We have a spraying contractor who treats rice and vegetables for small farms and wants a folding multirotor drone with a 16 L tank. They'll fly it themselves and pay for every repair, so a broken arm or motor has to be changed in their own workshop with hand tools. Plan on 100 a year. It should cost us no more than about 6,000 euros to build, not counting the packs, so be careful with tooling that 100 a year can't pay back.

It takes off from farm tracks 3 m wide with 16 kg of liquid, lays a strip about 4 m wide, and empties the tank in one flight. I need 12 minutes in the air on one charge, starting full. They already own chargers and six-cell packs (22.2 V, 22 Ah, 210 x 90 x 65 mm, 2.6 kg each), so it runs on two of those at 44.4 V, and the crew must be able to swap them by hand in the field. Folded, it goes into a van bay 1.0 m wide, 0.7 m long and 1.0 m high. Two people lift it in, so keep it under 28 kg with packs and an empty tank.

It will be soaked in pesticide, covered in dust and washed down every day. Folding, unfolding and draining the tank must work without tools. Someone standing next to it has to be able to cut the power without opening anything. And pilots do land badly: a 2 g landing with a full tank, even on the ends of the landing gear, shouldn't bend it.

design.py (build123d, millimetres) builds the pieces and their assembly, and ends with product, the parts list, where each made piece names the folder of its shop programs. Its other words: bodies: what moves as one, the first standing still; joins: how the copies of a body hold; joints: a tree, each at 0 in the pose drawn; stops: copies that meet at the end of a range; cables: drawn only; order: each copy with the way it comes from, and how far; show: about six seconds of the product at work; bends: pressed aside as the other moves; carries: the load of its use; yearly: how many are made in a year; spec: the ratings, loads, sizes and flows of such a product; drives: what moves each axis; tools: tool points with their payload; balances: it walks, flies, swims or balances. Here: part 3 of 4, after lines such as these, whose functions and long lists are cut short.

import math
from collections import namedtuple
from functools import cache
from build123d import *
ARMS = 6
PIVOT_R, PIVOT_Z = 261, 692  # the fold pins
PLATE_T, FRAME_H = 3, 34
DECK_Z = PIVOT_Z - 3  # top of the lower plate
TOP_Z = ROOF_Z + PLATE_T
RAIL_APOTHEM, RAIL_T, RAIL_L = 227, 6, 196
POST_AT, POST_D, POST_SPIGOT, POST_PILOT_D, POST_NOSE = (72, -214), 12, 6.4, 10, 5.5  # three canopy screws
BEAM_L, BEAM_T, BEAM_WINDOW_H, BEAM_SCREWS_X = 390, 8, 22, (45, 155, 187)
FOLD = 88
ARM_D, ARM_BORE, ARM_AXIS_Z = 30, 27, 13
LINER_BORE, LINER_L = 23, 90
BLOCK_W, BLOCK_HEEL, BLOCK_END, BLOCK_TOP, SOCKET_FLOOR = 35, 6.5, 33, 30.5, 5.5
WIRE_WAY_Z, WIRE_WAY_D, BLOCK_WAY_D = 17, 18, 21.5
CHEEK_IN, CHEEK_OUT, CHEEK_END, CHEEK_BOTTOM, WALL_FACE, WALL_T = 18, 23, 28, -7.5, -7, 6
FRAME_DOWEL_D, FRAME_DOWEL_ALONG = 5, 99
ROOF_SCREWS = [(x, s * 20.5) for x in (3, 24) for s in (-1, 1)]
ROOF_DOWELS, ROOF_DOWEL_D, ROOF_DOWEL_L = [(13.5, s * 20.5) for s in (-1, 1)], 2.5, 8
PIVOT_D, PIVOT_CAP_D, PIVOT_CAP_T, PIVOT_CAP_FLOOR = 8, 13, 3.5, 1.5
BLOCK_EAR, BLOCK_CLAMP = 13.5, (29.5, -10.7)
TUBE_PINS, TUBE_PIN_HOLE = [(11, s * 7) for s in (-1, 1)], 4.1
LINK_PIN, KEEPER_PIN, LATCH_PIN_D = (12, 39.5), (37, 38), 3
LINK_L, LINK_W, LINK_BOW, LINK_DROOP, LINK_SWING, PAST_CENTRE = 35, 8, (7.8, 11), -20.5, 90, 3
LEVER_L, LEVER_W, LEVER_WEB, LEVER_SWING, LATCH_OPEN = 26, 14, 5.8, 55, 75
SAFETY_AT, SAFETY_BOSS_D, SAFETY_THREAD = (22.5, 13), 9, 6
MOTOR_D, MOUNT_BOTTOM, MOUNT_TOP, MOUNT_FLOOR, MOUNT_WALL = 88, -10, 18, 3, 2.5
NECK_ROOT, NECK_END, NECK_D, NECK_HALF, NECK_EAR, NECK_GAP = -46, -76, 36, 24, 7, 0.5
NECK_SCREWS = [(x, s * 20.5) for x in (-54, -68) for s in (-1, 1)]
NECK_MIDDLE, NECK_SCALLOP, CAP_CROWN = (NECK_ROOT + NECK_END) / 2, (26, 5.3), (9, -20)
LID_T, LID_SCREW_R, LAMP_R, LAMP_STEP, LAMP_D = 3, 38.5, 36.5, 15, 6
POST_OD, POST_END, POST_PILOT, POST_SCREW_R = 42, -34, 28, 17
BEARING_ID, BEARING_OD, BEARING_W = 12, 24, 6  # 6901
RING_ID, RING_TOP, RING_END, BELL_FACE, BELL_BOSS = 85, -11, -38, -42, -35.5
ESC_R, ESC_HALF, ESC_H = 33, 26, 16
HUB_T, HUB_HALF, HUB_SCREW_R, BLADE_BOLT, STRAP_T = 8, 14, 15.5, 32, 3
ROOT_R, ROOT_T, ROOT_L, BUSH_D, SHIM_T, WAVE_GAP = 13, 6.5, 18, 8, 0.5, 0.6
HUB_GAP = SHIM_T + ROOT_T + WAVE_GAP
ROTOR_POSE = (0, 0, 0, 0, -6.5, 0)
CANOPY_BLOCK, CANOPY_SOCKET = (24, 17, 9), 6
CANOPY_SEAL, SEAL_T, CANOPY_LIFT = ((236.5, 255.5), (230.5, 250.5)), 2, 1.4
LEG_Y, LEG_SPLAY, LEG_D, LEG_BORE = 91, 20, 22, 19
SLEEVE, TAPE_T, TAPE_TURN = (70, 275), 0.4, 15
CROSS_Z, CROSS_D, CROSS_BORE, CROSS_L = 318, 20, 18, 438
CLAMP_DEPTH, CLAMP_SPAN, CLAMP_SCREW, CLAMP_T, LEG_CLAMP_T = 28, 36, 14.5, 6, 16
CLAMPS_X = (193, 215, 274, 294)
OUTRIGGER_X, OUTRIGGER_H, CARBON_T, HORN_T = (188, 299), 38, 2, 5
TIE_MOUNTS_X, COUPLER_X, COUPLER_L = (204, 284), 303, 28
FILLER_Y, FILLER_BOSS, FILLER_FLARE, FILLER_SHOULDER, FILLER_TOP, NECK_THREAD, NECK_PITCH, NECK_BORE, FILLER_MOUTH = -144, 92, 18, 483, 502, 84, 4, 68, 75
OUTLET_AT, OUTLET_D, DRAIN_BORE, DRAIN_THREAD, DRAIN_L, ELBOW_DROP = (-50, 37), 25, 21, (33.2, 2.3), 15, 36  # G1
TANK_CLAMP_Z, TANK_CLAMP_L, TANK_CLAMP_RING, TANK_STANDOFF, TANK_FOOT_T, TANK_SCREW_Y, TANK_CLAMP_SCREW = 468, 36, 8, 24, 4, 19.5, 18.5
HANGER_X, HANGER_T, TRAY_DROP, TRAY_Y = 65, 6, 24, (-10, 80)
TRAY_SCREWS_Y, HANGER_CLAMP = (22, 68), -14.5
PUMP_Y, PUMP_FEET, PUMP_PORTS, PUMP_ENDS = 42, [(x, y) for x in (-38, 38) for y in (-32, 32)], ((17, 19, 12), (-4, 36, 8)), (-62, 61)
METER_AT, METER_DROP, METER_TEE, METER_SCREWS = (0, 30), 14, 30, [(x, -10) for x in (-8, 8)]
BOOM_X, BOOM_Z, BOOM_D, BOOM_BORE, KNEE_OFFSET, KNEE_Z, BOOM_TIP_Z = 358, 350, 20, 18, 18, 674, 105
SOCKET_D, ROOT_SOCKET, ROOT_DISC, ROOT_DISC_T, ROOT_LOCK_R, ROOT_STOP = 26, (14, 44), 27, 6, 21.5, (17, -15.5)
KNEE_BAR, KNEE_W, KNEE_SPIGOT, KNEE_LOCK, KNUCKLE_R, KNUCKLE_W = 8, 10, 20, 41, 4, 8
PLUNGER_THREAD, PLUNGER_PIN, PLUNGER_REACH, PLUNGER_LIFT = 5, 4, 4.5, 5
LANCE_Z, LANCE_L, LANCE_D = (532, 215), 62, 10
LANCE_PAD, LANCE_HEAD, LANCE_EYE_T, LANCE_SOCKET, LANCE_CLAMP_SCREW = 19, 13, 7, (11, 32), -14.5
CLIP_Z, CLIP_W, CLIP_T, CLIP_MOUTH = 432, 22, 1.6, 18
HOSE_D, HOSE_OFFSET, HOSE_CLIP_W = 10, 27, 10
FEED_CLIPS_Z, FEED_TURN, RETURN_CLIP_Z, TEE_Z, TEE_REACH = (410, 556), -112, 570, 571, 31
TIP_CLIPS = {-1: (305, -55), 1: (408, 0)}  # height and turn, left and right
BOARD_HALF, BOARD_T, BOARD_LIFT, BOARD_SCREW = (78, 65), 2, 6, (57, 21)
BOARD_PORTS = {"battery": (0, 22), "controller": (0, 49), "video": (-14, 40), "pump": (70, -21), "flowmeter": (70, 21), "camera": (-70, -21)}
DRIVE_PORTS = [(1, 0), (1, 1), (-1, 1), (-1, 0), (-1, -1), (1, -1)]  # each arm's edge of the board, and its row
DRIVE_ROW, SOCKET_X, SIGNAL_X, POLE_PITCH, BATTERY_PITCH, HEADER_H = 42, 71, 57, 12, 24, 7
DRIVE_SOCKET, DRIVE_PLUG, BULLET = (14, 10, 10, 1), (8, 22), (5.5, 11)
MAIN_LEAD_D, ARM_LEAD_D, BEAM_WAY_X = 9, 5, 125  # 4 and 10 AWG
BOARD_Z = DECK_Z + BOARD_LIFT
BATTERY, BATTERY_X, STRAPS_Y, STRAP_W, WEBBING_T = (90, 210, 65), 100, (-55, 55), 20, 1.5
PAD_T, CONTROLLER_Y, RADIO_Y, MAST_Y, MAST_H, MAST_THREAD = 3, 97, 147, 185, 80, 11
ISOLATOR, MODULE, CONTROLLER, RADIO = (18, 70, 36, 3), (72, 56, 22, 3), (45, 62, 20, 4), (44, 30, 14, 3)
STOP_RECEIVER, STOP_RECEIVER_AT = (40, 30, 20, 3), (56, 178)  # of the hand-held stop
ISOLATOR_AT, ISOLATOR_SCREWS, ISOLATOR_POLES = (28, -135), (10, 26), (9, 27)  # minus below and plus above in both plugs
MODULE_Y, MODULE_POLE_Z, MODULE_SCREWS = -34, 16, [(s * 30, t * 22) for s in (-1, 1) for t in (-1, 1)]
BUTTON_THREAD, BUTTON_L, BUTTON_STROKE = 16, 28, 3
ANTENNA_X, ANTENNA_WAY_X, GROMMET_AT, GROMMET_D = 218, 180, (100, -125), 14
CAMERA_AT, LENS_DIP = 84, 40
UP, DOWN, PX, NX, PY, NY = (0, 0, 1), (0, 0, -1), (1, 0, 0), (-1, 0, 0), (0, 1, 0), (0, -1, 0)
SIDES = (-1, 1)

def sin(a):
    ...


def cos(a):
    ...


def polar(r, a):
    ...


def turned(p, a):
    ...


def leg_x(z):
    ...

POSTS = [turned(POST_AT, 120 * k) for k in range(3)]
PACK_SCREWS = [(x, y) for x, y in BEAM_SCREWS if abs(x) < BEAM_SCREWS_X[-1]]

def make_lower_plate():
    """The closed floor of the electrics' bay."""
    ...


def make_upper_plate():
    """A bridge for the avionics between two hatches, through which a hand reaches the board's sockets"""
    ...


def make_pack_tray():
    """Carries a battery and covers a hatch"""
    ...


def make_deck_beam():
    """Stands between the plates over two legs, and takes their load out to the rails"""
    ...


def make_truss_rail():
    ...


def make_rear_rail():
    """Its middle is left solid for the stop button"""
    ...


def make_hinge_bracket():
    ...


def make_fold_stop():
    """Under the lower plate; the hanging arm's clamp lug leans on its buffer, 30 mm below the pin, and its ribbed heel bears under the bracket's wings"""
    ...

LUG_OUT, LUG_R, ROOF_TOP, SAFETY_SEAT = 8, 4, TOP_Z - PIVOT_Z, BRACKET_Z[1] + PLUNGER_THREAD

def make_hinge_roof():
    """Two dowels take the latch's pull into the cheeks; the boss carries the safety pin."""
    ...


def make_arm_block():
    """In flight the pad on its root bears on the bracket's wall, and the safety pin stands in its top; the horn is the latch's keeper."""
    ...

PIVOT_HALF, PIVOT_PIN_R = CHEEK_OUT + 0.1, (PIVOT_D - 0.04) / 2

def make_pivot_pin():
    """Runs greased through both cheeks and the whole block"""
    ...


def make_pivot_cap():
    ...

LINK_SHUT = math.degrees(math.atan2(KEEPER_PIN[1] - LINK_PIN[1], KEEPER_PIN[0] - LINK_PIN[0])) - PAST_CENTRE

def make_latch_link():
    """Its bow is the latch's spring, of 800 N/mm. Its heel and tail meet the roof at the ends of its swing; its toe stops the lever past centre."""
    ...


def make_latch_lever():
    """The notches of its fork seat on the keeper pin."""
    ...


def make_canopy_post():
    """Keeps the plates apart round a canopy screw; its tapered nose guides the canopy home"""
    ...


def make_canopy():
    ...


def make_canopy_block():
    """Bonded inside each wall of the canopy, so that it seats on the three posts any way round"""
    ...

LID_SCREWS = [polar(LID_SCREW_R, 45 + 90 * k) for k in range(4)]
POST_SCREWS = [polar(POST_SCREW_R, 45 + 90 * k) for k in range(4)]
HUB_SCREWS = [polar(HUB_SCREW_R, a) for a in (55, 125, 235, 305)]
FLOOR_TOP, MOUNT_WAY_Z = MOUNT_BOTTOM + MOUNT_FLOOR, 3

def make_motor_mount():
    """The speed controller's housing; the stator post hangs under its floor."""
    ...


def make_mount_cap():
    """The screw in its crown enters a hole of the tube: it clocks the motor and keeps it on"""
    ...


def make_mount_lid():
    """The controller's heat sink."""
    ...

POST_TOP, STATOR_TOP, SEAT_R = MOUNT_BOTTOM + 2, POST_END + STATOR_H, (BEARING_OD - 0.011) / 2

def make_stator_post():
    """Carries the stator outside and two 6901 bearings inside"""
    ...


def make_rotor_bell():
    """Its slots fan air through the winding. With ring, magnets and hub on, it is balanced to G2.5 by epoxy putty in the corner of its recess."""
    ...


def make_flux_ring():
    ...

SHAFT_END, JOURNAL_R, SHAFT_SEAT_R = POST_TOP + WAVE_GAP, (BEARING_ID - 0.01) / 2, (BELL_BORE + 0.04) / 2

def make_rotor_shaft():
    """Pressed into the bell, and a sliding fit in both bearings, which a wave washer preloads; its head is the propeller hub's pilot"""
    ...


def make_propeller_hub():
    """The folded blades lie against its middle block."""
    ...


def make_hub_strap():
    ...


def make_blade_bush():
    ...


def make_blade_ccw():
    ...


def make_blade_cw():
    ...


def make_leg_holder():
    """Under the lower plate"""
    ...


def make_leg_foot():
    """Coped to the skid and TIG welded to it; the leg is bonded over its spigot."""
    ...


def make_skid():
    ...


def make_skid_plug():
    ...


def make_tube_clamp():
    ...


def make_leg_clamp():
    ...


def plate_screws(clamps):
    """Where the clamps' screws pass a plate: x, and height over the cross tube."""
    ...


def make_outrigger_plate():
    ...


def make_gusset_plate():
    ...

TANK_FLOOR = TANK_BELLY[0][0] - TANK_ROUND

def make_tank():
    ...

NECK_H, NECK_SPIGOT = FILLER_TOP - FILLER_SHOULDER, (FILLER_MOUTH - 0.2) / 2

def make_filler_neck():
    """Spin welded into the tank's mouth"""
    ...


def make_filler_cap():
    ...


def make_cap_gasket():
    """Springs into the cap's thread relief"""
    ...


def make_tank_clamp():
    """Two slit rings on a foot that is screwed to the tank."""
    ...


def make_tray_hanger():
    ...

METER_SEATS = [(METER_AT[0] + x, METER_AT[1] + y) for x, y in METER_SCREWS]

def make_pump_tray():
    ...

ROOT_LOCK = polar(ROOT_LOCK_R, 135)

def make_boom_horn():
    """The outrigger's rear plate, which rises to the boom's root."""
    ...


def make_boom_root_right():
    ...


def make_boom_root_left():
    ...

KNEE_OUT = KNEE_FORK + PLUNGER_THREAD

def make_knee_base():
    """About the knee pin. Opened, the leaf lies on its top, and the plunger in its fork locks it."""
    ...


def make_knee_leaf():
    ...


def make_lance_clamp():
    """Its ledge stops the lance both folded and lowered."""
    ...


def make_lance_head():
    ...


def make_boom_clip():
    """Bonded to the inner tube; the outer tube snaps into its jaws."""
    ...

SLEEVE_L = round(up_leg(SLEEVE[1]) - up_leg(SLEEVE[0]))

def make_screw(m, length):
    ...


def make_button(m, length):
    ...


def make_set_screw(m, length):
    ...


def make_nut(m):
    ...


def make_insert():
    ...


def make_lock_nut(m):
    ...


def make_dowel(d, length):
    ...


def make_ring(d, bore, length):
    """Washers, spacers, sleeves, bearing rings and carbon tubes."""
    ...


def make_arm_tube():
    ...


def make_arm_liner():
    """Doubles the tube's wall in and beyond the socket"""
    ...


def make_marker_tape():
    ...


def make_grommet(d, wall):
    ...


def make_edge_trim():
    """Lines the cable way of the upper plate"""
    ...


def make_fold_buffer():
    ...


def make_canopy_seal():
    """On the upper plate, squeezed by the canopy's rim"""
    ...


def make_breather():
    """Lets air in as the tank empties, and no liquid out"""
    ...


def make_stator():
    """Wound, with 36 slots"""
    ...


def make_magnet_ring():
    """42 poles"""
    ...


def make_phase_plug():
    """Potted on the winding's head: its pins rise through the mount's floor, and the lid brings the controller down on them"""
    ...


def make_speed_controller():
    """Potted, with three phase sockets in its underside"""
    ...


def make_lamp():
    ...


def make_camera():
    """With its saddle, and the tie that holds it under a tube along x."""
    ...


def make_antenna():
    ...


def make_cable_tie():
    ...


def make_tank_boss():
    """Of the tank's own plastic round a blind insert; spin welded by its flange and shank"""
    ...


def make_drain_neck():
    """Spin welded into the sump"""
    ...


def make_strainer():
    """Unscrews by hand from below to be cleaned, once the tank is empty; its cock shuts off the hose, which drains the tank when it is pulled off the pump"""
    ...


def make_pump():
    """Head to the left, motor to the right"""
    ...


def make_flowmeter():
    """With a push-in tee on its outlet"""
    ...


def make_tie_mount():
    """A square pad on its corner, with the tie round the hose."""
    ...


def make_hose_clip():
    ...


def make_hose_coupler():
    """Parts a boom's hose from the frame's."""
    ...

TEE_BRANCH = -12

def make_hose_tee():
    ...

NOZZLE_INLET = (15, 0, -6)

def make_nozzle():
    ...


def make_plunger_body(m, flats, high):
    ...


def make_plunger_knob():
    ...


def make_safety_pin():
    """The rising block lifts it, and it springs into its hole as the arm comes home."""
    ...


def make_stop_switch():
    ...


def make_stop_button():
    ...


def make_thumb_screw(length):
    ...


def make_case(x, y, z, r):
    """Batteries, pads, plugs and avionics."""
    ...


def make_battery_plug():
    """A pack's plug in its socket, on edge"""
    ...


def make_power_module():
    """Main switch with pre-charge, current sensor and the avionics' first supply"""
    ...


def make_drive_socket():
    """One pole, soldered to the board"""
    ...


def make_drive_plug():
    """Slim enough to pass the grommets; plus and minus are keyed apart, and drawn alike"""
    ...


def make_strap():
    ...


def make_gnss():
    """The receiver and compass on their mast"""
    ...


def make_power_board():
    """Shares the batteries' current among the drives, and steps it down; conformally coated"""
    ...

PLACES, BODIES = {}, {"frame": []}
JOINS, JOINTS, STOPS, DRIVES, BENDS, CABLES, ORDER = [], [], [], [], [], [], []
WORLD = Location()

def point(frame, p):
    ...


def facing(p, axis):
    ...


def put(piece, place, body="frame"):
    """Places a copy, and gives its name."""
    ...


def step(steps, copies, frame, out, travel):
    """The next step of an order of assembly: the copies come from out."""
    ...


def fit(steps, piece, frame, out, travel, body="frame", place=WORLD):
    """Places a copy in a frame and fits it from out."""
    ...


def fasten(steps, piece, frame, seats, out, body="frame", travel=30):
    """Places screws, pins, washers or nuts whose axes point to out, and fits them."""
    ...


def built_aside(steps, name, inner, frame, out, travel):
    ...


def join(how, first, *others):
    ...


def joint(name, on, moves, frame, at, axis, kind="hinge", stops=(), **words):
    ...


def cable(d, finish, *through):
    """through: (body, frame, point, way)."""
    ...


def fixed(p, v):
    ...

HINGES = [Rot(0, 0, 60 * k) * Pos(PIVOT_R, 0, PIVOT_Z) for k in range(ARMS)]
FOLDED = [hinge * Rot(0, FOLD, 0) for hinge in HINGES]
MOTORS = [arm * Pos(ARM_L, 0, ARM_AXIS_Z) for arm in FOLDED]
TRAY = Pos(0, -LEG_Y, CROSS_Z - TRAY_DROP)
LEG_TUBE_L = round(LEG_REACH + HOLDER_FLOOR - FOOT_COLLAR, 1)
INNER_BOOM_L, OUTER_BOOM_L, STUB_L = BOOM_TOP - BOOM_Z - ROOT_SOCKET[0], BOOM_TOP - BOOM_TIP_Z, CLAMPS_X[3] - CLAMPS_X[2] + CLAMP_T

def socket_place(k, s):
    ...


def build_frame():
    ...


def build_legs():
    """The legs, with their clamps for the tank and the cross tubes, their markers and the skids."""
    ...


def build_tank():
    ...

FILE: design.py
def build_cross_tubes():
    for sy in SIDES:
        level = Pos(0, sy * LEG_Y, CROSS_Z)
        steps = [{"put": [cross := put("Cross tube", level * facing((-CROSS_L / 2, 0, 0), PX))]}]
        if sy < 0:
            for sx in SIDES:
                join("clamp", cross, fit(steps, "Tray hanger", level, (sx, 0, 0), 170, place=Pos(sx * HANGER_X, 0, 0)))
            fasten(steps, "Screw M3x14", level, [(sx * HANGER_X, HANGER_CLAMP, 7) for sx in SIDES], UP)
            inner = [{"put": [put("Pump tray", TRAY * Pos(0, 0, -CARBON_T))]}]
            fit(inner, "Flowmeter", TRAY, DOWN, 20, place=Pos(*METER_AT, -CARBON_T))
            fasten(inner, "Button screw M3x8", TRAY, [(*p, 0) for p in METER_SEATS], UP)
            fit(inner, "Pump", TRAY, UP, 60, place=Pos(0, PUMP_Y, 0))
            fasten(inner, "Button screw M4x8", TRAY, [(x, PUMP_Y + y, -CARBON_T) for x, y in PUMP_FEET], DOWN)
            built_aside(steps, "pump tray", inner, TRAY, DOWN, 70)
            fasten(steps, "Button screw M3x8", TRAY, [(sx * HANGER_X, y, -CARBON_T) for sx in SIDES for y in TRAY_SCREWS_Y], DOWN)
        for sx in SIDES:
            for x in CLAMPS_X[:2] if sy < 0 else CLAMPS_X[1:2]:
                join("clamp", cross, fit(steps, "Tube clamp", level, (sx, 0, 0), 40, place=Pos(sx * x, 0, 0) * Rot(0, 90, 0)))
        built_aside(ORDER, f"cross tube {sy:+}", steps, WORLD, DOWN, 380)
        for sx in SIDES:
            def plate(y, thick):
                return level * Pos(0, y + thick * (sx > 0), 0) * Plane((0, 0, 0), (sx, 0, 0), (0, -sx, 0)).location

            near, far = -CLAMP_DEPTH / 2 - (CARBON_T if sy < 0 else PLATE_T), CLAMP_DEPTH / 2
            if sy < 0:
                steps = [{"put": [stub := put("Outrigger stub", level * facing((sx * (CLAMPS_X[2] - CLAMP_T / 2), 0, 0), (sx, 0, 0)))]}]
                for x, out in zip(CLAMPS_X[2:], (-sx, sx)):
                    join("clamp", stub, fit(steps, "Tube clamp", level, (out, 0, 0), 20, place=Pos(sx * x, 0, 0) * Rot(0, 90, 0)))
                horn = put("Boom horn", plate(far, HORN_T))
                step(ORDER, horn, WORLD, PY, 20)
                built_aside(ORDER, f"stub {sx:+}", steps, WORLD, NY, 50)
                step(ORDER, front := put("Outrigger plate", plate(near, CARBON_T)), WORLD, NY, 20)
                fasten(ORDER, "Button screw M3x35", level, [(sx * x, near, z) for x, z in plate_screws(CLAMPS_X)], NY, travel=50)
                step(ORDER, mounts := [put("Tie mount", level * Pos(sx * x, near, 0) * Rot(90, 0, 0)) for x in TIE_MOUNTS_X], WORLD, NY, 20)
                join("glue", front, *mounts)
            else:
                for y, out in ((near, NY), (far, PY)):
                    step(ORDER, put("Gusset plate", plate(y, PLATE_T)), WORLD, out, 20)
                fasten(ORDER, "Screw M3x40", level, [(sx * x, near, z) for x, z in plate_screws(CLAMPS_X[1:2])], NY, travel=50)
                fasten(ORDER, "Lock nut M3", level, [(sx * x, far + PLATE_T, z) for x, z in plate_screws(CLAMPS_X[1:2])], PY)


def released(n):
    return {f"latch {n}": LATCH_OPEN, f"safety pin {n}": PLUNGER_LIFT}


def raised(n):
    return {**released(n), f"fold {n}": FOLD}


def plunger(name, on, place, pieces=("Plunger body", "Plunger knob")):
    """An index plunger, screwed into its lug; gives its pin."""
    step(ORDER, pair := [put(pieces[0], place, on), put(pieces[1], place, name)], place, UP, 20)
    joint(name, on, name, place, (0, 0, 0), UP, "slide", range=[0, PLUNGER_LIFT], holds_by=pair)
    return pair[1]


def build_drive(steps, k):
    """Motor, controller and propeller of one arm; gives the mount and the steps that add the propeller."""
    n, m = k + 1, MOTORS[k]
    arm, rotor, sense = f"arm {n}", f"rotor {n}", 1 if k % 2 else -1
    steps.append({"put": [mount := put("Motor mount", m, arm)]})
    fasten(steps, "Wire grommet", m, [(NECK_ROOT + WALL_T, 0, MOUNT_WAY_Z)], NX, arm, 45)
    inner = [{"put": [post := put("Stator post", m, arm)]}]
    for z, out in ((POST_TOP - BEARING_W, UP), (POST_END, DOWN)):
        step(inner, pair := [put("Bearing outer ring", m * Pos(0, 0, z), arm), put("Bearing inner ring", m * Pos(0, 0, z), rotor)], m, out, 15)
        join("press", post, pair[0])  # with retaining compound
    join("glue", post, stator := fit(inner, "Stator", m, DOWN, 30, arm, Pos(0, 0, POST_END)))
    join("glue", stator, fit(inner, "Phase plug", m, UP, 15, arm))
    built_aside(steps, f"stator {n}", inner, m, DOWN, 30)
    fasten(steps, "Screw M3x12", m, [(*p, FLOOR_TOP) for p in POST_SCREWS], UP, arm, 40)
    posed = m * Rot(0, 0, ROTOR_POSE[k])
    inner = [{"put": [bell := put("Rotor bell", posed, rotor)]}]
    join("press", fit(inner, "Rotor shaft", m, DOWN, 45, rotor), bell)
    join("glue", ring := fit(inner, "Flux ring", m, UP, 35, rotor), bell)
    join("glue", ring, magnets := fit(inner, "Magnet ring", m, UP, 35, rotor, Pos(0, 0, POST_END)))
    built_aside(steps, f"bell {n}", inner, m, DOWN, 40)  # the torque goes from the magnets through the bell to the hub's four screws, not through the shaft
    for piece, z in (("Preload washer", POST_TOP), ("Shaft washer", SHAFT_END), ("Button screw M5x10", SHAFT_END + 1.2)):
        fasten(steps, piece, m, [(0, 0, z)], UP, rotor, 40)
    top = m * Pos(0, 0, MOUNT_TOP)
    inner = [{"put": [lid := put("Mount lid", top, arm)]}]
    join("glue", lid, fit(inner, "Speed controller", top, DOWN, 20, arm), fit(inner, "Lamp", top, DOWN, 25, arm))  # heat-conducting silicone; they are unplugged and changed with the lid
    built_aside(steps, f"lid {n}", inner, m, UP, 30)
    fasten(steps, "Button screw M3x8", top, [(*p, LID_T) for p in LID_SCREWS], UP, arm)

    hub_at, blades = posed * Pos(0, 0, BELL_FACE), {}
    propeller = [{"put": [hub := put("Propeller hub", hub_at, rotor)]}]
    bolts = [(0, s * BLADE_BOLT) for s in SIDES]
    fasten(propeller, "Blade bush", hub_at, [(*p, -HUB_T) for p in bolts], DOWN, rotor)
    fasten(propeller, "Blade shim", hub_at, [(*p, -HUB_T) for p in bolts], DOWN, rotor)
    for s, p in zip(SIDES, bolts):
        name = f"blade {n}{'ab'[s > 0]}"
        leaf = fit(propeller, "Blade CCW" if sense > 0 else "Blade CW", hub_at, DOWN, 30, name, Pos(*p, -HUB_T - SHIM_T - ROOT_T / 2) * Rot(0, 0, 180))
        (washer,) = fasten(propeller, "Wave washer M8", hub_at, [(*p, -HUB_T - SHIM_T - ROOT_T)], DOWN, rotor)
        joint(name, rotor, name, hub_at, (*p, -HUB_T), (0, 0, -s), range=[0, 180], holds_by=[washer, leaf], after=raised(n), stops=[[leaf, hub]] * 2)
        blades[name] = 90
    outside = -HUB_T - HUB_GAP - STRAP_T
    fit(propeller, "Hub strap", hub_at, DOWN, 20, rotor, Pos(0, 0, outside))
    fasten(propeller, "Screw M5x16", hub_at, [(*p, outside) for p in bolts], DOWN, rotor)
    joint(rotor, arm, rotor, m, (0, 0, 0), (0, 0, sense), after={**raised(n), **blades})
    DRIVES.append({"joint": rotor, "by": [stator, magnets], "rated": 3.2, "peak": 6, "speed": 24000})
    cable(1.5, "white plastic", (arm, m, (ESC_HALF, 0, MOUNT_TOP - 10), PX), (arm, m, (LAMP_R - 2, 0, MOUNT_TOP - 1.6), UP))
    return mount, propeller, [(*turned(p, ROTOR_POSE[k]), BELL_FACE + outside) for p in HUB_SCREWS]

def build_arm(k):
    n, hinge, a, m = k + 1, HINGES[k], FOLDED[k], MOTORS[k]
    arm, latch, lever = f"arm {n}", f"latch {n}", f"lever {n}"
    steps = []
    mount, propeller, hub_screws = build_drive(steps, k)
    carbon = fit(steps, "Arm tube", a, NX, 45, arm)
    join("glue", carbon, fit(steps, "Arm liner", a, NX, LINER_L + 10, arm))
    join("clamp", carbon, mount, fit(steps, "Mount cap", m, DOWN, 40, arm))
    fasten(steps, "Button screw M4x8", m, [(NECK_MIDDLE, 0, CAP_CROWN[1])], DOWN, arm)
    fasten(steps, "Screw M3x14", m, [(*p, -NECK_EAR) for p in NECK_SCREWS], DOWN, arm, 40)
    if n == 5:
        join("clamp", carbon, fit(steps, "Camera", a, NX, 130, arm, Pos(CAMERA_AT, 0, ARM_AXIS_Z)))  # its tie opens; drawn and fitted as a closed ring
    join("glue", carbon, block := fit(steps, "Arm block", a, NX, 45, arm))  # the epoxy also keeps the carbon off the aluminium
    join("clamp", carbon, block)
    fasten(steps, "Set screw M4x8", a, [(*p, BLOCK_TOP) for p in TUBE_PINS], UP, arm)  # they stand in the tube's holes as pins
    fasten(steps, "Screw M4x25", a, [(BLOCK_CLAMP[0], BLOCK_EAR, BLOCK_CLAMP[1])], PY, arm)
    (keeper,) = fasten(steps, "Dowel 3x14", a, [(KEEPER_PIN[0], -LEVER_W / 2, KEEPER_PIN[1])], PY, arm)
    join("press", block, keeper)
    built_aside(steps, f"propeller {n}", propeller, m, DOWN, 30)
    fasten(steps, "Screw M3x25", m, hub_screws, DOWN, f"rotor {n}")
    built_aside(ORDER, arm, steps, hinge, PX, 260)
    fasten(ORDER, "Pivot pin", hinge, [(0, 0, 0)], PY, travel=50)
    for s in SIDES:
        for piece, y in (("Pivot cap", PIVOT_HALF), ("Button screw M4x8", PIVOT_HALF + PIVOT_CAP_FLOOR)):
            fasten(ORDER, piece, hinge, [(0, s * y, 0)], (0, s, 0), travel=15)

    link_at = hinge * Pos(LINK_PIN[0], 0, LINK_PIN[1]) * Rot(0, -LINK_DROOP, 0)
    lever_at = link_at * Pos(LINK_L, 0, 0)
    roof = fit(ORDER, "Hinge roof", hinge, UP, 20)
    fasten(ORDER, "Screw M2.5x8", hinge, [(*p, ROOF_TOP) for p in ROOF_SCREWS], UP)
    steps = [{"put": [link := put("Latch link", link_at, latch)]}]
    handle = fit(steps, "Latch lever", lever_at, PX, 30, lever)
    join("press", handle, *fasten(steps, "Dowel 3x14", lever_at, [(0, -LEVER_W / 2, 0)], PY, lever))
    built_aside(ORDER, latch, steps, hinge, UP, 30)
    join("press", roof, *fasten(ORDER, "Dowel 3x16", link_at, [(0, -LUG_OUT, 0)], PY))
    safety = plunger(f"safety pin {n}", "frame", hinge * Pos(*SAFETY_AT, SAFETY_SEAT), ("Safety pin body", "Safety pin"))
    joint(f"fold {n}", "frame", arm, hinge, (0, 0, 0), NY, range=[0, FOLD], after=released(n), holds_by=[safety, block], stops=[[block, f"Fold buffer-{n}"], [block, f"Hinge bracket-{n}"]])
    joint(latch, "frame", latch, link_at, (0, 0, 0), NY, range=[0, LINK_SWING], holds_by="hand", stops=[[link, roof]] * 2)
    joint(lever, latch, lever, lever_at, (0, 0, 0), NY, range=[0, LEVER_SWING], holds_by="hand", stops=[[handle, link]] * 2)
    lay_arm_leads(k)


def lay_arm_leads(k):
    """From the board, where they are plugged in through the hatch, by the hinge and the tube to the speed controller."""
    (side, row), arm, top = DRIVE_PORTS[k], f"arm {k + 1}", BOARD_Z + BOARD_T
    header = (side * SIGNAL_X, row * DRIVE_ROW)
    leads = [(2.5, "white plastic", 0, 4, [fixed((*header, top), UP), fixed((header[0] + side * 12, header[1], top + HEADER_H + 10), (side, 0, 0))])]
    for s, finish in zip(SIDES, ("black silicone", "red silicone")):
        mouth = socket_place(k, s) * Pos(DRIVE_SOCKET[0] / 2, 0, DRIVE_SOCKET[2] / 2)
        ORDER.append({"put": [plug := put("Drive plug", mouth * facing((0, 0, 0), PX))], "path": [[side * (BULLET[1] + 2), 0, 0], [0, 0, 60]]})
        join("press", plug, plug.replace("plug", "socket"))  # its sprung bullet
        leads.append((ARM_LEAD_D, finish, 2.9 * s, -1, [("frame", mouth, (DRIVE_PLUG[1], 0, 0), PX)]))
    for d, finish, y, z, start in leads:
        beam = [fixed((side * BEAM_WAY_X - row * 2 * y, row * (LEG_Y + t * BEAM_T), PIVOT_Z + WIRE_WAY_Z + z - 2), (0, row, 0)) for t in SIDES if row]
        cable(d, finish, *start, *beam, *(("frame", HINGES[k], (x, y, WIRE_WAY_Z + z), PX) for x in (-45, WALL_FACE + 1.5)),
              (arm, FOLDED[k], (0, y, WIRE_WAY_Z + z), PX), (arm, FOLDED[k], (80, y, ARM_AXIS_Z + z), PX), (arm, MOTORS[k], (NECK_END - 40, y, z), PX),
              (arm, MOTORS[k], (NECK_ROOT + 2, y, MOUNT_WAY_Z + z), PX), (arm, MOTORS[k], (-ESC_HALF, y, MOUNT_WAY_Z + z + 3), PX))


def build_lance(steps, name, body, boom_tube, clamp_at, sx, screw, opened):
    """A nozzle on a short tube that swings down from the boom; gives the frame of the nozzle."""
    clamp = fit(steps, "Lance clamp", WORLD, DOWN, 190, body, clamp_at)
    join("clamp", clamp, boom_tube)
    head_at = clamp_at * Pos(0, LANCE_PAD + 0.8 + LANCE_EYE_T / 2, 0) * Rot(0, 0, 90 - 90 * sx)
    floor = LANCE_SOCKET[0] + 3
    inner = [{"put": [head := put("Lance head", head_at, name)]}]
    join("glue", lance := fit(inner, "Lance tube", head_at, UP, 25, name, Pos(0, 0, floor)), head)
    nozzle_at = head_at * Pos(0, 0, floor + LANCE_L)
    join("clamp", lance, fit(inner, "Nozzle", nozzle_at, UP, 20, name))
    fasten(steps, "Screw M3x25", clamp_at, [(SOCKET_D / 2, LANCE_CLAMP_SCREW, -2)], PX, body)
    fasten(steps, "Nylon washer M4", clamp_at, [(0, LANCE_PAD, 0)], PY, body)
    built_aside(steps, name, inner, clamp_at, PY, 20)
    (washer,) = fasten(steps, "Wave washer M4", clamp_at, [(0, LANCE_PAD + 0.8 + LANCE_EYE_T, 0)], PY, body)
    fasten(steps, screw, clamp_at, [(0, LANCE_PAD + 0.8 + LANCE_EYE_T + WAVE_GAP, 0)], PY, body)
    joint(name, body, name, head_at, (0, 0, 0), NY, range=[0, 90], holds_by=[washer, head], after=opened, stops=[[head, clamp]] * 2)
    return nozzle_at


# How the slack hoses lie, left and right: across the knee, on to the inner nozzle (a loop that bends on over three diameters), and before and after the last clip.
FEED_LOOPS = {-1: [("left boom", (341, -161, 646), (0.2, -1, 0)), ("left tip", (359, -192, 606), (0.5, 0.1, -1)), ("left tip", (402, -146, 558), (0.7, 0.7, 0))],
              1: [("right boom", (351, -162, 664), (0.7, -0.7, 0)), ("right tip", (393, -176, 618), (0.4, 0.15, -1))]}
RETURN_LOOPS = {-1: [((294, -118, 534), (-1, -0.85, 0.5)), ((249, -88, 542), (0.2, 1, -0.3)), ((309, -55, 513), (1, -0.85, -0.1))],
                1: [((300, -130, 533), (-1, -1, 0.4)), ((250, -110, 532), (0, 1, -0.35)), ((308, -60, 499), (1, -0.65, 0))]}
TIP_LOOPS = {-1: ([((400, -112, 486), (-0.6, -0.4, -1)), ((354, -134, 408), DOWN), ((384, -124, 358), (0.8, 0.2, -0.7))],
                  [((396, -132, 246), (0, -0.3, -1)), ((420, -103, 187), (0.35, 1, -0.1)), ((429, -70, 228), (-0.25, 0.1, 1))]),  # hangs past the lance's clamp, so that it doesn't kink
             1: ([], [((450, -97, 312), (0.2, -0.05, -1)), ((440, -68, 240), (-0.8, 0.6, 0))])}


def build_boom(sx):
    side = "right" if sx > 0 else "left"
    boom, tip, root_lock, knee_lock = (f"{side} {word}" for word in ("boom", "tip", "root lock", "knee lock"))
    horn, outer_x, flip = f"Boom horn-{1 + (sx > 0)}", BOOM_X + 2 * KNEE_OFFSET, Rot(0, 0, 90 - 90 * sx)
    root_at, knee_at = Pos(sx * BOOM_X, -LEG_Y, BOOM_Z), Pos(sx * (BOOM_X + KNEE_OFFSET), -LEG_Y, KNEE_Z) * flip
    unfolded = {knee_lock: PLUNGER_LIFT, f"{side} knee": 180, root_lock: PLUNGER_LIFT}
    opened = {**unfolded, f"{side} root": 90}

    def clip(steps, boom_tube, x, z, turn, body):
        name = fit(steps, "Hose clip", Pos(sx * x, -LEG_Y, z) * Rot(0, 0, turn if sx > 0 else 180 - turn), DOWN, z - 60, body)
        join("clamp", name, boom_tube)  # snaps on from the side; drawn and fitted as a closed ring
        return name

    steps = [{"put": [base := put("Knee base", knee_at, boom)]}]
    join("glue", base, inner_tube := fit(steps, "Inner boom tube", root_at, DOWN, 30, boom, Pos(0, 0, ROOT_SOCKET[0])))
    clip(steps, inner_tube, BOOM_X, RETURN_CLIP_Z, 180, boom)
    clip(steps, inner_tube, BOOM_X, FEED_CLIPS_Z[1], FEED_TURN, boom)
    near = build_lance(steps, f"{side} inner lance", boom, inner_tube, Pos(sx * BOOM_X, -LEG_Y, LANCE_Z[0]) * Rot(0, 180, 0), sx, "Thumb screw M4x16", opened)
    join("glue", inner_tube, jaws := fit(steps, "Boom clip", Pos(sx * BOOM_X, -LEG_Y, CLIP_Z) * flip, DOWN, 100, boom))
    clip(steps, inner_tube, BOOM_X, FEED_CLIPS_Z[0], FEED_TURN, boom)
    join("glue", inner_tube, root := fit(steps, f"Boom root {side}", root_at, DOWN, 40, boom))

    inner = [{"put": [leaf := put("Knee leaf", knee_at, tip)]}]
    join("glue", leaf, outer_tube := fit(inner, "Outer boom tube", Pos(sx * outer_x, -LEG_Y, BOOM_TIP_Z), DOWN, 30, tip))
    upper = clip(inner, outer_tube, outer_x, TEE_Z + TEE_REACH, 0, tip)
    tee = fit(inner, "Hose tee", Pos(sx * (outer_x + HOSE_OFFSET), -LEG_Y, TEE_Z), DOWN, 30, tip)
    join("clamp", tee, upper, clip(inner, outer_tube, outer_x, TEE_Z - TEE_REACH, 0, tip))
    clip(inner, outer_tube, outer_x, *TIP_CLIPS[sx], tip)
    far = build_lance(inner, f"{side} outer lance", tip, outer_tube, Pos(sx * outer_x, -LEG_Y, LANCE_Z[1]), sx, "Button screw M4x16", opened)
    built_aside(steps, tip, inner, knee_at, PX, 40)
    BENDS.append([jaws, outer_tube])
    join("press", base, *fasten(steps, "Dowel 4x20", knee_at, [(0, -10, 0)], PY, boom))

    face = CLAMP_DEPTH / 2
    (pin,) = fasten(ORDER, "Dowel 5x10", root_at, [(sx * ROOT_STOP[0], face + HORN_T, ROOT_STOP[1])], NY)
    join("press", horn, pin)
    fasten(ORDER, "Root shim", root_at, [(0, face, 0)], NY)
    built_aside(ORDER, boom, steps, WORLD, NY, 80)
    fasten(ORDER, "Nylon washer M6", root_at, [(0, -SOCKET_D / 2, 0)], NY)
    fasten(ORDER, "Screw M6x40", root_at, [(0, -SOCKET_D / 2 - 1.6, 0)], NY, travel=60)
    fasten(ORDER, "Nut M6", root_at, [(0, face + HORN_T, 0)], PY)  # jams the screw in the horn, once its end float is set
    lock = plunger(root_lock, "frame", root_at * facing((sx * ROOT_LOCK[0], face + HORN_T, ROOT_LOCK[1]), PY))
    bolt = plunger(knee_lock, boom, knee_at * facing((-KNEE_LOCK, sx * KNEE_OUT, KNEE_BAR / 2), (0, sx, 0)))
    joint(f"{side} root", "frame", boom, root_at, (0, 0, 0), (0, sx, 0), range=[0, 90], holds_by=[lock, root], after=unfolded, stops=[[root, pin]] * 2)
    joint(f"{side} knee", boom, tip, knee_at, (0, 0, 0), NY, range=[0, 180], holds_by=[bolt, leaf], after={knee_lock: PLUNGER_LIFT}, stops=[[outer_tube, jaws], [leaf, base]])

    def on(body, p, v):
        return body, WORLD, (sx * p[0], *p[1:]), (sx * v[0], *v[1:])

    front, y = -LEG_Y - CLAMP_DEPTH / 2 - CARBON_T - 2.4 - HOSE_D / 2, -LEG_Y
    fx, fy = (a + b for a, b in zip((BOOM_X, y), polar(HOSE_OFFSET, FEED_TURN)))
    hx, meter = outer_x + HOSE_OFFSET, point(TRAY, (METER_AT[0], METER_AT[1] + METER_TEE, -CARBON_T - METER_DROP))
    fasten(ORDER, "Hose coupler", WORLD, [(sx * COUPLER_X, front, CROSS_Z)], (sx, 0, 0), travel=10)  # the hose ends in it on both sides; drawn running through
    hose = "translucent white plastic"
    cable(HOSE_D, hose, on("frame", (20, *meter[1:]), PX), on("frame", (105, meter[1] - 5, meter[2]), (1, -0.3, 0)), on("frame", (150, y - 2, 292), (0.5, -0.8, 0.35)),
          *(on("frame", (x, front, CROSS_Z), PX) for x in (*TIE_MOUNTS_X, COUPLER_X, COUPLER_X + COUPLER_L)), on("frame", (354, front - 10, 356), UP),
          *(on(boom, (fx, fy, z), UP) for z in FEED_CLIPS_Z), *(on(*p) for p in FEED_LOOPS[sx]), on(tip, (hx, y - 16, TEE_Z + TEE_BRANCH), PY))
    cable(HOSE_D, hose, on(tip, (hx, y, TEE_Z + TEE_REACH + 6), UP), on(tip, (380, -120, 674), NX), on(boom, (BOOM_X - HOSE_OFFSET, y, RETURN_CLIP_Z + 8), DOWN),
          on(boom, (BOOM_X - HOSE_OFFSET, y, RETURN_CLIP_Z - 8), DOWN), *(on(boom, *p) for p in RETURN_LOOPS[sx]), (f"{side} inner lance", near, NOZZLE_INLET, UP))
    tx, ty = (a + b for a, b in zip((outer_x, y), polar(HOSE_OFFSET, TIP_CLIPS[sx][1])))
    before, after = TIP_LOOPS[sx]
    cable(HOSE_D, hose, on(tip, (hx, y, TEE_Z - TEE_REACH - 6), DOWN), *(on(tip, *p) for p in before), on(tip, (tx, ty, TIP_CLIPS[sx][0]), DOWN), *(on(tip, *p) for p in after),
          (f"{side} outer lance", far, NOZZLE_INLET, UP))


def build_electrics():
    deck = Pos(0, 0, TOP_Z)
    pad = fit(ORDER, "Damping pad", deck, UP, 20, place=Pos(0, CONTROLLER_Y, 0))
    join("glue", pad, "Upper plate-1", fit(ORDER, "Flight controller", deck, UP, 20, place=Pos(0, CONTROLLER_Y, PAD_T)))
    join("glue", "Upper plate-1", fit(ORDER, "Radio", deck, UP, 20, place=Pos(0, RADIO_Y, 0)))  # on hook-and-loop tape
    join("glue", "Upper plate-1", fit(ORDER, "Stop receiver", deck, UP, 20, place=Pos(*STOP_RECEIVER_AT, 0)))  # likewise
    step(ORDER, trays := [put("Pack tray", deck * Pos(s * BATTERY_X, 0, 0)) for s in SIDES], WORLD, UP, 20)  # once all the leads under them are plugged in
    fasten(ORDER, "Screw M4x16", deck, [(*p, PLATE_T) for p in PACK_SCREWS], UP)
    for s, tray in zip(SIDES, trays):
        battery = fit(ORDER, "Battery", deck, UP, 80, place=Pos(s * BATTERY_X, 0, PLATE_T))
        for y in STRAPS_Y:
            ORDER.append({"put": [strap := put("Battery strap", deck * Pos(s * BATTERY_X, y, PLATE_T))], "in_place": "tied"})
            join("tie", strap, battery, tray)  # a buckled strap that opens by hand
    steps = [{"put": [canopy := put("Canopy", deck * Pos(0, 0, CANOPY_LIFT))]}]
    for k in range(ARMS):
        seat = deck * Rot(0, 0, 60 * k) * Pos(*POST_AT)
        join("glue", canopy, block := fit(steps, "Canopy block", seat, DOWN, 30))
        join("press", block, *fasten(steps, "Insert M4", seat, [(0, 0, CANOPY_SOCKET)], DOWN))  # knurled and melted in
    built_aside(ORDER, "canopy", steps, WORLD, UP, 120)
    for k, p in enumerate(POSTS):  # undone by hand to change the packs, with the stop button down
        ORDER.append({"put": [put("Thumb screw M4x55", facing((*p, DECK_Z - PLATE_T), DOWN))], "path": [[0, 0, -65], [*polar(150, 120 * k - 90), 0]]})

    (iy, iz, _), (oy, oz, _) = PUMP_PORTS
    pump = TRAY * Pos(0, PUMP_Y, 0)
    cable(12, "translucent white plastic", fixed((OUTLET_AT[0], OUTLET_AT[1] - 22, TANK_FLOOR - ELBOW_DROP), NY), fixed((-78, -32, 218), (-0.6, -0.3, 0.7)), ("frame", pump, (PUMP_ENDS[0] - 40, iy, iz - 38), UP), ("frame", pump, (PUMP_ENDS[0], iy, iz), PX))
    cable(8, "translucent white plastic", ("frame", pump, (PUMP_ENDS[0], oy, oz), NX), ("frame", pump, (-HANGER_X - 10, oy, oz), NX), ("frame", TRAY, (-HANGER_X - 10, METER_AT[1], -CARBON_T - METER_DROP), PX), ("frame", TRAY, (METER_AT[0] - 30, METER_AT[1], -CARBON_T - METER_DROP), PX))


def lay_wiring():
    """Batteries, avionics, camera, pump and flowmeter."""
    deck, board, (px, py), (lower, upper) = Pos(0, 0, TOP_Z), Pos(0, 0, BOARD_Z + BOARD_T), ISOLATOR_AT, ISOLATOR_POLES
    plug_front, plug_back, module_front, module_back = *(py + s * ISOLATOR[1] / 2 for s in SIDES), *(MODULE_Y + s * MODULE[1] / 2 for s in SIDES)
    controller_front, controller_back, radio_front, radio_back = *(CONTROLLER_Y + s * CONTROLLER[1] / 2 for s in SIDES), *(RADIO_Y + s * RADIO[1] / 2 for s in SIDES)
    bend, red, black = 3 * MAIN_LEAD_D + 3, "red silicone", "black silicone"

    def on(frame, p, v):
        return "frame", frame, p, v

    def from_port(name, over):
        x, y = BOARD_PORTS[name]
        return on(board, (x, y, 0), UP), on(board, (x + over[0], y + over[1], HEADER_H + 12), (*over, 0))

    half_drop = (upper - lower) / 2
    cable(MAIN_LEAD_D, red, on(deck, (-px, plug_back, upper), PY), on(deck, (0, plug_back + math.hypot(px, half_drop), upper - half_drop), (px, 0, -half_drop)),
          on(deck, (px, plug_back, lower), NY))  # puts the packs in series: the left one's plus to the right one's minus
    poles = list(zip(ISOLATOR_POLES, (black, red)))
    for s, (free_z, free_finish) in zip(SIDES, poles):
        x, y = s * BATTERY_PITCH / 2, BOARD_PORTS["battery"][1]
        for z, finish in poles:
            cable(MAIN_LEAD_D, finish, *(on(deck, (s * (px + 2 * bend), v, z), NY) for v in (-BATTERY[1] / 2, plug_front)), on(deck, (s * (px + bend), plug_front - bend, z), (-s, 0, 0)), on(deck, (s * px, plug_front, z), PY))
        cable(MAIN_LEAD_D, free_finish, on(deck, (s * px, plug_back, free_z), PY), on(deck, (s * px, module_front, MODULE_POLE_Z), PY))
        cable(MAIN_LEAD_D, free_finish, on(deck, (x, module_back, MODULE_POLE_Z), PY), on(deck, (x, y, MODULE_POLE_Z + module_back - y), DOWN), on(board, (x, y, 0), DOWN))
        cable(2, "black plastic", on(deck, (s * RADIO[0] / 2, RADIO_Y, 7), (s, 0, 0)), on(deck, (s * 130, 128, 7), (s, -0.4, 0)), on(deck, (s * ANTENNA_WAY_X, 20, 12), NY), on(deck, (s * ANTENNA_WAY_X, 0, -2), DOWN),
              fixed((s * 200, 18, DECK_Z + 10), (s, 0.2, -0.3)), fixed((s * ANTENNA_X, 3, DECK_Z + 8), NY))
    cable(3, "black plastic", fixed((0, RAIL_APOTHEM - BUTTON_L, DECK_Z + FRAME_H / 2), NY), on(deck, (8, LEG_Y, -18), NY), on(deck, (8, 50, -15), NY), on(deck, (0, 26, -15), NY), on(deck, (0, 12, -3), UP),
          on(deck, (0, module_back, 10), NY))  # stop button
    cable(2, "red plastic", on(deck, (16, radio_front, 7), NY), on(deck, (30, controller_back - 12, 6), NY), on(deck, (30, module_back, 8), NY))  # the radio's kill line
    rx, ry = STOP_RECEIVER_AT
    cable(3, "black plastic", on(deck, (rx - 8, ry - STOP_RECEIVER[1] / 2, 14), NY), on(deck, (30, controller_back - 16, 14), NY), on(deck, (30, module_back, 14), NY))  # the hand-held stop's own line, over the radio's
    cable(4, "grey plastic", on(deck, (-28, module_back, 16), PY), on(deck, (-26, 30, 16), PY), on(deck, (-15, controller_front, 16), PY))  # first supply, current and voltage
    cable(4, "grey plastic", on(board, (*BOARD_PORTS["controller"], 0), UP), on(deck, (*BOARD_PORTS["controller"], -2), UP), on(deck, (0, controller_front, 14), PY))
    cable(2, "black plastic", on(board, (*BOARD_PORTS["video"], 0), UP), on(deck, (*BOARD_PORTS["video"], 0), UP), on(deck, (-30, controller_front, 9), PY), on(deck, (-30, controller_back - 12, 6), PY),
          on(deck, (-16, radio_front, 7), PY))
    cable(3, "grey plastic", on(deck, (0, controller_back, 10), PY), on(deck, (0, radio_front, 10), PY))
    cable(3, "black plastic", on(deck, (-12, controller_back, 19), PY), on(deck, (-10, MAST_Y - 30, 32), (0, 0.6, 1)), on(deck, (0, MAST_Y - 12, MAST_H), UP))
    gx, gy = GROMMET_AT
    loop = [((-103, -24, -65), DOWN), ((-90, -14, -84), (1, 0.5, 0)), ((-76, -2, -66), UP), ((-75, 4, -40), UP), ((-58, 8, -22), PX)]  # slack for raising the arm
    cable(3, "black plastic", *from_port("camera", (-4, -12)), fixed((-80, -LEG_Y, DECK_Z + 22), NY), fixed((6 - gx, gy + 13, DECK_Z + 18), (-0.5, -0.7, -0.4)), fixed((-gx, gy, DECK_Z), DOWN),
          *(on(HINGES[4], *p) for p in loop), ("arm 5", FOLDED[4], (CAMERA_AT - 32, 8, ARM_AXIS_Z - 55), PX))
    pump, meter = point(TRAY, (PUMP_ENDS[1], PUMP_Y, 27)), point(TRAY, (METER_AT[0] + 17, METER_AT[1], -CARBON_T - METER_DROP))
    for name, d, t, turn, finish in (("pump", 4, 2.2, (160, -62, 345), pump), ("flowmeter", 3, -2.2, (158, -70, 322), meter)):
        cable(d, "black plastic", *from_port(name, (8 - 2 * t, -12)), fixed((80 - 2 * t, -LEG_Y, DECK_Z + 22), NY), fixed((gx - 6 + t, gy + 14, DECK_Z + 18), (0.5, -0.7, -0.4)),
              fixed((gx + t, gy, DECK_Z), DOWN), fixed((gx + t + 4, gy, DECK_Z - 25), (0.35, 0, -1)),
              fixed((leg_x(580) + t, -LEG_Y - 16, 580), (sin(LEG_SPLAY), 0, -cos(LEG_SPLAY))), fixed((188 + t, -123, TANK_CLAMP_Z), DOWN), fixed((186 + t, -108, 395), (-0.1, 0.4, -1)),
              fixed(turn, (-0.7, 0.3, -0.6)), fixed((95, *finish[1:]), NX), fixed(finish, NX))


def lay_out():
    build_frame()
    build_legs()
    build_tank()
    build_cross_tubes()
    for k in range(ARMS):
        build_arm(k)
    for sx in SIDES:
        build_boom(sx)
    build_electrics()
    lay_wiring()


def copies(piece, shape):
    return [place * shape for place in PLACES[piece]]


if __name__ == "__main__":
    lay_out()
    assembly = Compound(children=[
        *copies("Lower plate", make_lower_plate()),  # Lower plate
        *copies("Upper plate", make_upper_plate()),  # Upper plate
        *copies("Pack tray", make_pack_tray()),  # Pack tray
        *copies("Deck beam", make_deck_beam()),  # Deck beam
        *copies("Truss rail", make_truss_rail()),  # Truss rail
        *copies("Rear rail", make_rear_rail()),  # Rear rail
        *copies("Hinge bracket", make_hinge_bracket()),  # Hinge bracket
        *copies("Fold stop", make_fold_stop()),  # Fold stop
        *copies("Hinge roof", make_hinge_roof()),  # Hinge roof
        *copies("Arm block", make_arm_block()),  # Arm block
        *copies("Pivot pin", make_pivot_pin()),  # Pivot pin
        *copies("Pivot cap", make_pivot_cap()),  # Pivot cap
        *copies("Latch link", make_latch_link()),  # Latch link
        *copies("Latch lever", make_latch_lever()),  # Latch lever
        *copies("Canopy post", make_canopy_post()),  # Canopy post
        *copies("Canopy", make_canopy()),  # Canopy
        *copies("Canopy block", make_canopy_block()),  # Canopy block
        *copies("Motor mount", make_motor_mount()),  # Motor mount
        *copies("Mount cap", make_mount_cap()),  # Mount cap
        *copies("Mount lid", make_mount_lid()),  # Mount lid
        *copies("Stator post", make_stator_post()),  # Stator post
        *copies("Rotor bell", make_rotor_bell()),  # Rotor bell
        *copies("Flux ring", make_flux_ring()),  # Flux ring
        *copies("Rotor shaft", make_rotor_shaft()),  # Rotor shaft
        *copies("Propeller hub", make_propeller_hub()),  # Propeller hub
        *copies("Hub strap", make_hub_strap()),  # Hub strap
        *copies("Blade bush", make_blade_bush()),  # Blade bush
        *copies("Leg holder", make_leg_holder()),  # Leg holder
        *copies("Leg foot", make_leg_foot()),  # Leg foot
        *copies("Skid", make_skid()),  # Skid
        *copies("Skid plug", make_skid_plug()),  # Skid plug
        *copies("Tube clamp", make_tube_clamp()),  # Tube clamp
        *copies("Leg clamp", make_leg_clamp()),  # Leg clamp
        *copies("Outrigger plate", make_outrigger_plate()),  # Outrigger plate
        *copies("Gusset plate", make_gusset_plate()),  # Gusset plate
        *copies("Tank", make_tank()),  # Tank
        *copies("Filler neck", make_filler_neck()),  # Filler neck
        *copies("Filler cap", make_filler_cap()),  # Filler cap
        *copies("Cap gasket", make_cap_gasket()),  # Cap gasket
        *copies("Tank clamp", make_tank_clamp()),  # Tank clamp
        *copies("Tray hanger", make_tray_hanger()),  # Tray hanger
        *copies("Pump tray", make_pump_tray()),  # Pump tray
        *copies("Boom horn", make_boom_horn()),  # Boom horn
        *copies("Boom root right", make_boom_root_right()),  # Boom root right
        *copies("Boom root left", make_boom_root_left()),  # Boom root left
        *copies("Knee base", make_knee_base()),  # Knee base
        *copies("Knee leaf", make_knee_leaf()),  # Knee leaf
        *copies("Lance clamp", make_lance_clamp()),  # Lance clamp
        *copies("Lance head", make_lance_head()),  # Lance head
        *copies("Boom clip", make_boom_clip()),  # Boom clip
        *copies("Power board", make_power_board()),  # Power board
        *copies("Arm tube", make_arm_tube()),  # Arm tube
        *copies("Arm liner", make_arm_liner()),  # Arm liner
        *copies("Leg tube", make_ring(LEG_D, LEG_BORE, LEG_TUBE_L)),  # Leg tube
        *copies("Cross tube", make_ring(CROSS_D, CROSS_BORE, CROSS_L)),  # Cross tube
        *copies("Outrigger stub", make_ring(CROSS_D, CROSS_BORE, STUB_L)),  # Outrigger stub
        *copies("Inner boom tube", make_ring(BOOM_D, BOOM_BORE, INNER_BOOM_L)),  # Inner boom tube
        *copies("Outer boom tube", make_ring(BOOM_D, BOOM_BORE, OUTER_BOOM_L)),  # Outer boom tube
        *copies("Lance tube", make_ring(LANCE_D, LANCE_D - 2, LANCE_L)),  # Lance tube
        *copies("Front marker sleeve", make_ring(LEG_D + 2 * TAPE_T, LEG_D, SLEEVE_L)),  # Front marker sleeve
        *copies("Rear marker tape", make_marker_tape()),  # Rear marker tape
        *copies("Wire grommet", make_grommet(WIRE_WAY_D, WALL_T)),  # Wire grommet
        *copies("Edge trim", make_edge_trim()),  # Edge trim
        *copies("Fold buffer", make_fold_buffer()),  # Fold buffer
        *copies("Canopy seal", make_canopy_seal()),  # Canopy seal
        *copies("Breather", make_breather()),  # Breather
        *copies("Grommet", make_grommet(GROMMET_D, PLATE_T)),  # Grommet
        *copies("Stator", make_stator()),  # Stator
        *copies("Magnet ring", make_magnet_ring()),  # Magnet ring
        *copies("Phase plug", make_phase_plug()),  # Phase plug
        *copies("Bearing outer ring", make_ring(BEARING_OD, 16.4, BEARING_W)),  # Bearing outer ring
        *copies("Bearing inner ring", make_ring(15.8, BEARING_ID, BEARING_W)),  # Bearing inner ring
        *copies("Speed controller", make_speed_controller()),  # Speed controller
        *copies("Lamp", make_lamp()),  # Lamp
        *copies("Blade CCW", make_blade_ccw()),  # Blade CCW
        *copies("Blade CW", make_blade_cw()),  # Blade CW
        *copies("Shaft washer", make_ring(15, 5.3, 1.2)),  # Shaft washer
        *copies("Preload washer", make_ring(15.8, BEARING_ID + 0.2, WAVE_GAP)),  # Preload washer
        *copies("Blade shim", make_ring(24, BUSH_D + 0.2, SHIM_T)),  # Blade shim
        *copies("Root shim", make_ring(20, 6.2, 1)),  # Root shim
        *copies("Wave washer M8", make_ring(16, 8.4, WAVE_GAP)),  # Wave washer M8
        *copies("Wave washer M4", make_ring(9, 4.3, 0.5)),  # Wave washer M4
        *copies("Nylon washer M4", make_ring(9, 4.3, 0.8)),  # Nylon washer M4
        *copies("Nylon washer M6", make_ring(12, 6.4, 1.6)),  # Nylon washer M6
        *copies("Camera", make_camera()),  # Camera
        *copies("Antenna", make_antenna()),  # Antenna
        *copies("Cable tie", make_cable_tie()),  # Cable tie
        *copies("Tank boss", make_tank_boss()),  # Tank boss
        *copies("Drain neck", make_drain_neck()),  # Drain neck
        *copies("Strainer", make_strainer()),  # Strainer
        *copies("Pump", make_pump()),  # Pump
        *copies("Flowmeter", make_flowmeter()),  # Flowmeter
        *copies("Tie mount", make_tie_mount()),  # Tie mount
        *copies("Hose clip", make_hose_clip()),  # Hose clip
        *copies("Hose coupler", make_hose_coupler()),  # Hose coupler
        *copies("Hose tee", make_hose_tee()),  # Hose tee
        *copies("Nozzle", make_nozzle()),  # Nozzle
        *copies("Plunger body", make_plunger_body(8, 10, 4)),  # Plunger body
        *copies("Plunger knob", make_plunger_knob()),  # Plunger knob
        *copies("Safety pin body", make_plunger_body(SAFETY_THREAD, 8, 2.5)),  # Safety pin body
        *copies("Safety pin", make_safety_pin()),  # Safety pin
        *copies("Thumb screw M4x16", make_thumb_screw(16)),  # Thumb screw M4x16
        *copies("Thumb screw M4x55", make_thumb_screw(55)),  # Thumb screw M4x55
        *copies("Insert M4", make_insert()),  # Insert M4
        *copies("Battery", make_case(*BATTERY, 5)),  # Battery
        *copies("Battery strap", make_strap()),  # Battery strap
        *copies("Battery plug", make_battery_plug()),  # Battery plug
        *copies("Power module", make_power_module()),  # Power module
        *copies("Stop switch", make_stop_switch()),  # Stop switch
        *copies("Stop button", make_stop_button()),  # Stop button
        *copies("Stop switch nut", make_ring(20, BUTTON_THREAD, 4)),  # Stop switch nut
        *copies("Drive socket", make_drive_socket()),  # Drive socket
        *copies("Drive plug", make_drive_plug()),  # Drive plug
        *copies("Flight controller", make_case(*CONTROLLER)),  # Flight controller
        *copies("Damping pad", make_case(*CONTROLLER[:2], PAD_T, 4)),  # Damping pad
        *copies("Radio", make_case(*RADIO)),  # Radio
        *copies("Stop receiver", make_case(*STOP_RECEIVER)),  # Stop receiver

        *copies("Satellite receiver", make_gnss()),  # Satellite receiver
        *copies("Board spacer", make_ring(7, 3.2, BOARD_LIFT)),  # Board spacer
        *copies("Set screw M4x8", make_set_screw(4, 8)),  # Set screw M4x8
        *copies("Nut M6", make_nut(6)),  # Nut M6
        *copies("Lock nut M3", make_lock_nut(3)),  # Lock nut M3
        *copies("Lock nut M6", make_lock_nut(6)),  # Lock nut M6
        *copies("Dowel 2.5x8", make_dowel(ROOF_DOWEL_D, ROOF_DOWEL_L)),  # Dowel 2.5x8
        *copies("Dowel 3x14", make_dowel(3, 14)),  # Dowel 3x14
        *copies("Dowel 3x16", make_dowel(3, 16)),  # Dowel 3x16
        *copies("Dowel 4x20", make_dowel(4, 20)),  # Dowel 4x20
        *copies("Dowel 5x10", make_dowel(5, 10)),  # Dowel 5x10
        *copies("Dowel 5x40", make_dowel(FRAME_DOWEL_D, FRAME_H + 2 * PLATE_T)),  # Dowel 5x40
        *copies("Button screw M3x8", make_button(3, 8)),  # Button screw M3x8
        *copies("Button screw M3x14", make_button(3, 14)),  # Button screw M3x14
        *copies("Button screw M3x35", make_button(3, 35)),  # Button screw M3x35
        *copies("Button screw M4x8", make_button(4, 8)),  # Button screw M4x8
        *copies("Button screw M4x16", make_button(4, 16)),  # Button screw M4x16
        *copies("Button screw M5x10", make_button(5, 10)),  # Button screw M5x10
        *copies("Button screw M5x14", make_button(5, 14)),  # Button screw M5x14
        *copies("Screw M2.5x8", make_screw(2.5, 8)),  # Screw M2.5x8
        *copies("Screw M3x12", make_screw(3, 12)),  # Screw M3x12
        *copies("Screw M3x14", make_screw(3, 14)),  # Screw M3x14
        *copies("Screw M3x16", make_screw(3, 16)),  # Screw M3x16
        *copies("Screw M3x25", make_screw(3, 25)),  # Screw M3x25
        *copies("Screw M3x40", make_screw(3, 40)),  # Screw M3x40
        *copies("Screw M4x12", make_screw(4, 12)),  # Screw M4x12
        *copies("Screw M4x16", make_screw(4, 16)),  # Screw M4x16
        *copies("Screw M4x25", make_screw(4, 25)),  # Screw M4x25
        *copies("Screw M5x16", make_screw(5, 16)),  # Screw M5x16
        *copies("Screw M6x40", make_screw(6, 40)),  # Screw M6x40
    ])

ALLOY, BRIGHT, BLACK, CARBON = "aluminium 6061-T6", "aluminium", "#1c1c1e anodised aluminium", "#242426 plastic"
LAMINATE = "phenolic laminate"
BLADE = "folding propeller blade 30 x 10.5 inch {}, X8 class, carbon-filled nylon with a steel eye, 4,500 rpm, sold in balanced pairs"
# Every screw in a metal thread is set with medium threadlocker, but the knob screws, which have a locking patch.
STAINLESS, BLACKENED = "stainless steel", "blackened steel"
EVERY_ARM, BOOMS = range(1, ARMS + 1), ("left", "right")


def made(folder, material, finish, **words):
    return {"folder": folder, "material": material, "finish": finish, **words}


def unit(name, finish, material, grams, **words):
    return {"bought": name, "finish": finish, "material": material, "grams": grams, **words}


def carbon_tube(d, bore, length, worked=""):
    return unit(f"roll-wrapped carbon fibre tube {d} x {bore}, {length:g} long{worked}", CARBON, "carbon fibre", round(1.55e-3 * math.pi / 4 * (d * d - bore * bore) * length, 1))


def threaded(male, d, pitch, start, end):
    return {"male": male, "d": d, "pitch": pitch, "from": start, "to": end}


def on_arms(**values):
    return {f"{name.replace('_', ' ')} {n}": value for name, value in values.items() for n in EVERY_ARM}


def on_booms(**values):
    return {f"{side} {name.replace('_', ' ')}": value for name, value in values.items() for side in BOOMS}


SHUT = LINK_SHUT - LINK_DROOP
product = {
    "name": "Folding crop-spraying hexacopter, 16 L",
    "yearly": 100,
    "pieces": {
        "Lower plate": made("lower_plate", LAMINATE, CARBON),
        "Upper plate": made("upper_plate", LAMINATE, CARBON),
        "Pack tray": made("pack_tray", LAMINATE, CARBON),
        "Deck beam": made("deck_beam", ALLOY, BRIGHT),
        "Truss rail": made("truss_rail", ALLOY, BRIGHT),
        "Rear rail": made("rear_rail", ALLOY, BRIGHT),
        "Hinge bracket": made("hinge_bracket", ALLOY, BRIGHT),
        "Fold stop": made("fold_stop", ALLOY, BLACK),
        "Hinge roof": made("hinge_roof", ALLOY, BRIGHT),
        "Arm block": made("arm_block", ALLOY, BRIGHT),
        "Pivot pin": made("pivot_pin", "stainless steel 303", "stainless steel"),
        "Pivot cap": made("pivot_cap", ALLOY, BRIGHT),
        "Latch link": made("latch_link", "aluminium 7075-T6", BLACK),
        "Latch lever": made("latch_lever", ALLOY, "#e2552e anodised aluminium"),
        "Canopy post": made("canopy_post", ALLOY, BRIGHT),
        "Canopy": made("canopy", "ASA", "white plastic"),
        "Canopy block": made("canopy_block", "ASA", "white plastic"),
        "Motor mount": made("motor_mount", ALLOY, BLACK),
        "Mount cap": made("mount_cap", ALLOY, BLACK),
        "Mount lid": made("mount_lid", ALLOY, BLACK),
        "Stator post": made("stator_post", ALLOY, BRIGHT),
        "Rotor bell": made("rotor_bell", ALLOY, BLACK),
        "Flux ring": made("flux_ring", "mild steel S235", "#1c1c1e paint"),
        "Rotor shaft": made("rotor_shaft", "stainless steel 303", "stainless steel"),
        "Propeller hub": made("propeller_hub", "aluminium 7075-T6", BLACK),
        "Hub strap": made("hub_strap", "aluminium 7075-T6", BLACK),
        "Blade bush": made("blade_bush", "stainless steel 303", "stainless steel"),
        "Leg holder": made("leg_holder", ALLOY, BRIGHT),
        "Leg foot": made("leg_foot", ALLOY, BRIGHT),
        "Skid": made("skid", ALLOY, "#38383a anodised aluminium"),
        "Skid plug": made("skid_plug", ALLOY, BRIGHT),
        "Tube clamp": made("tube_clamp", ALLOY, BRIGHT),
        "Leg clamp": made("leg_clamp", ALLOY, BRIGHT),
        "Outrigger plate": made("outrigger_plate", LAMINATE, CARBON),
        "Gusset plate": made("gusset_plate", LAMINATE, CARBON),
        "Tank": made("tank", "HDPE", "#e8e8e0 plastic"),
        "Filler neck": made("filler_neck", "HDPE", "#e8e8e0 plastic", threads=[threaded(True, NECK_THREAD, NECK_PITCH, (0, 0, 0), (0, 0, NECK_H - 2.5))]),
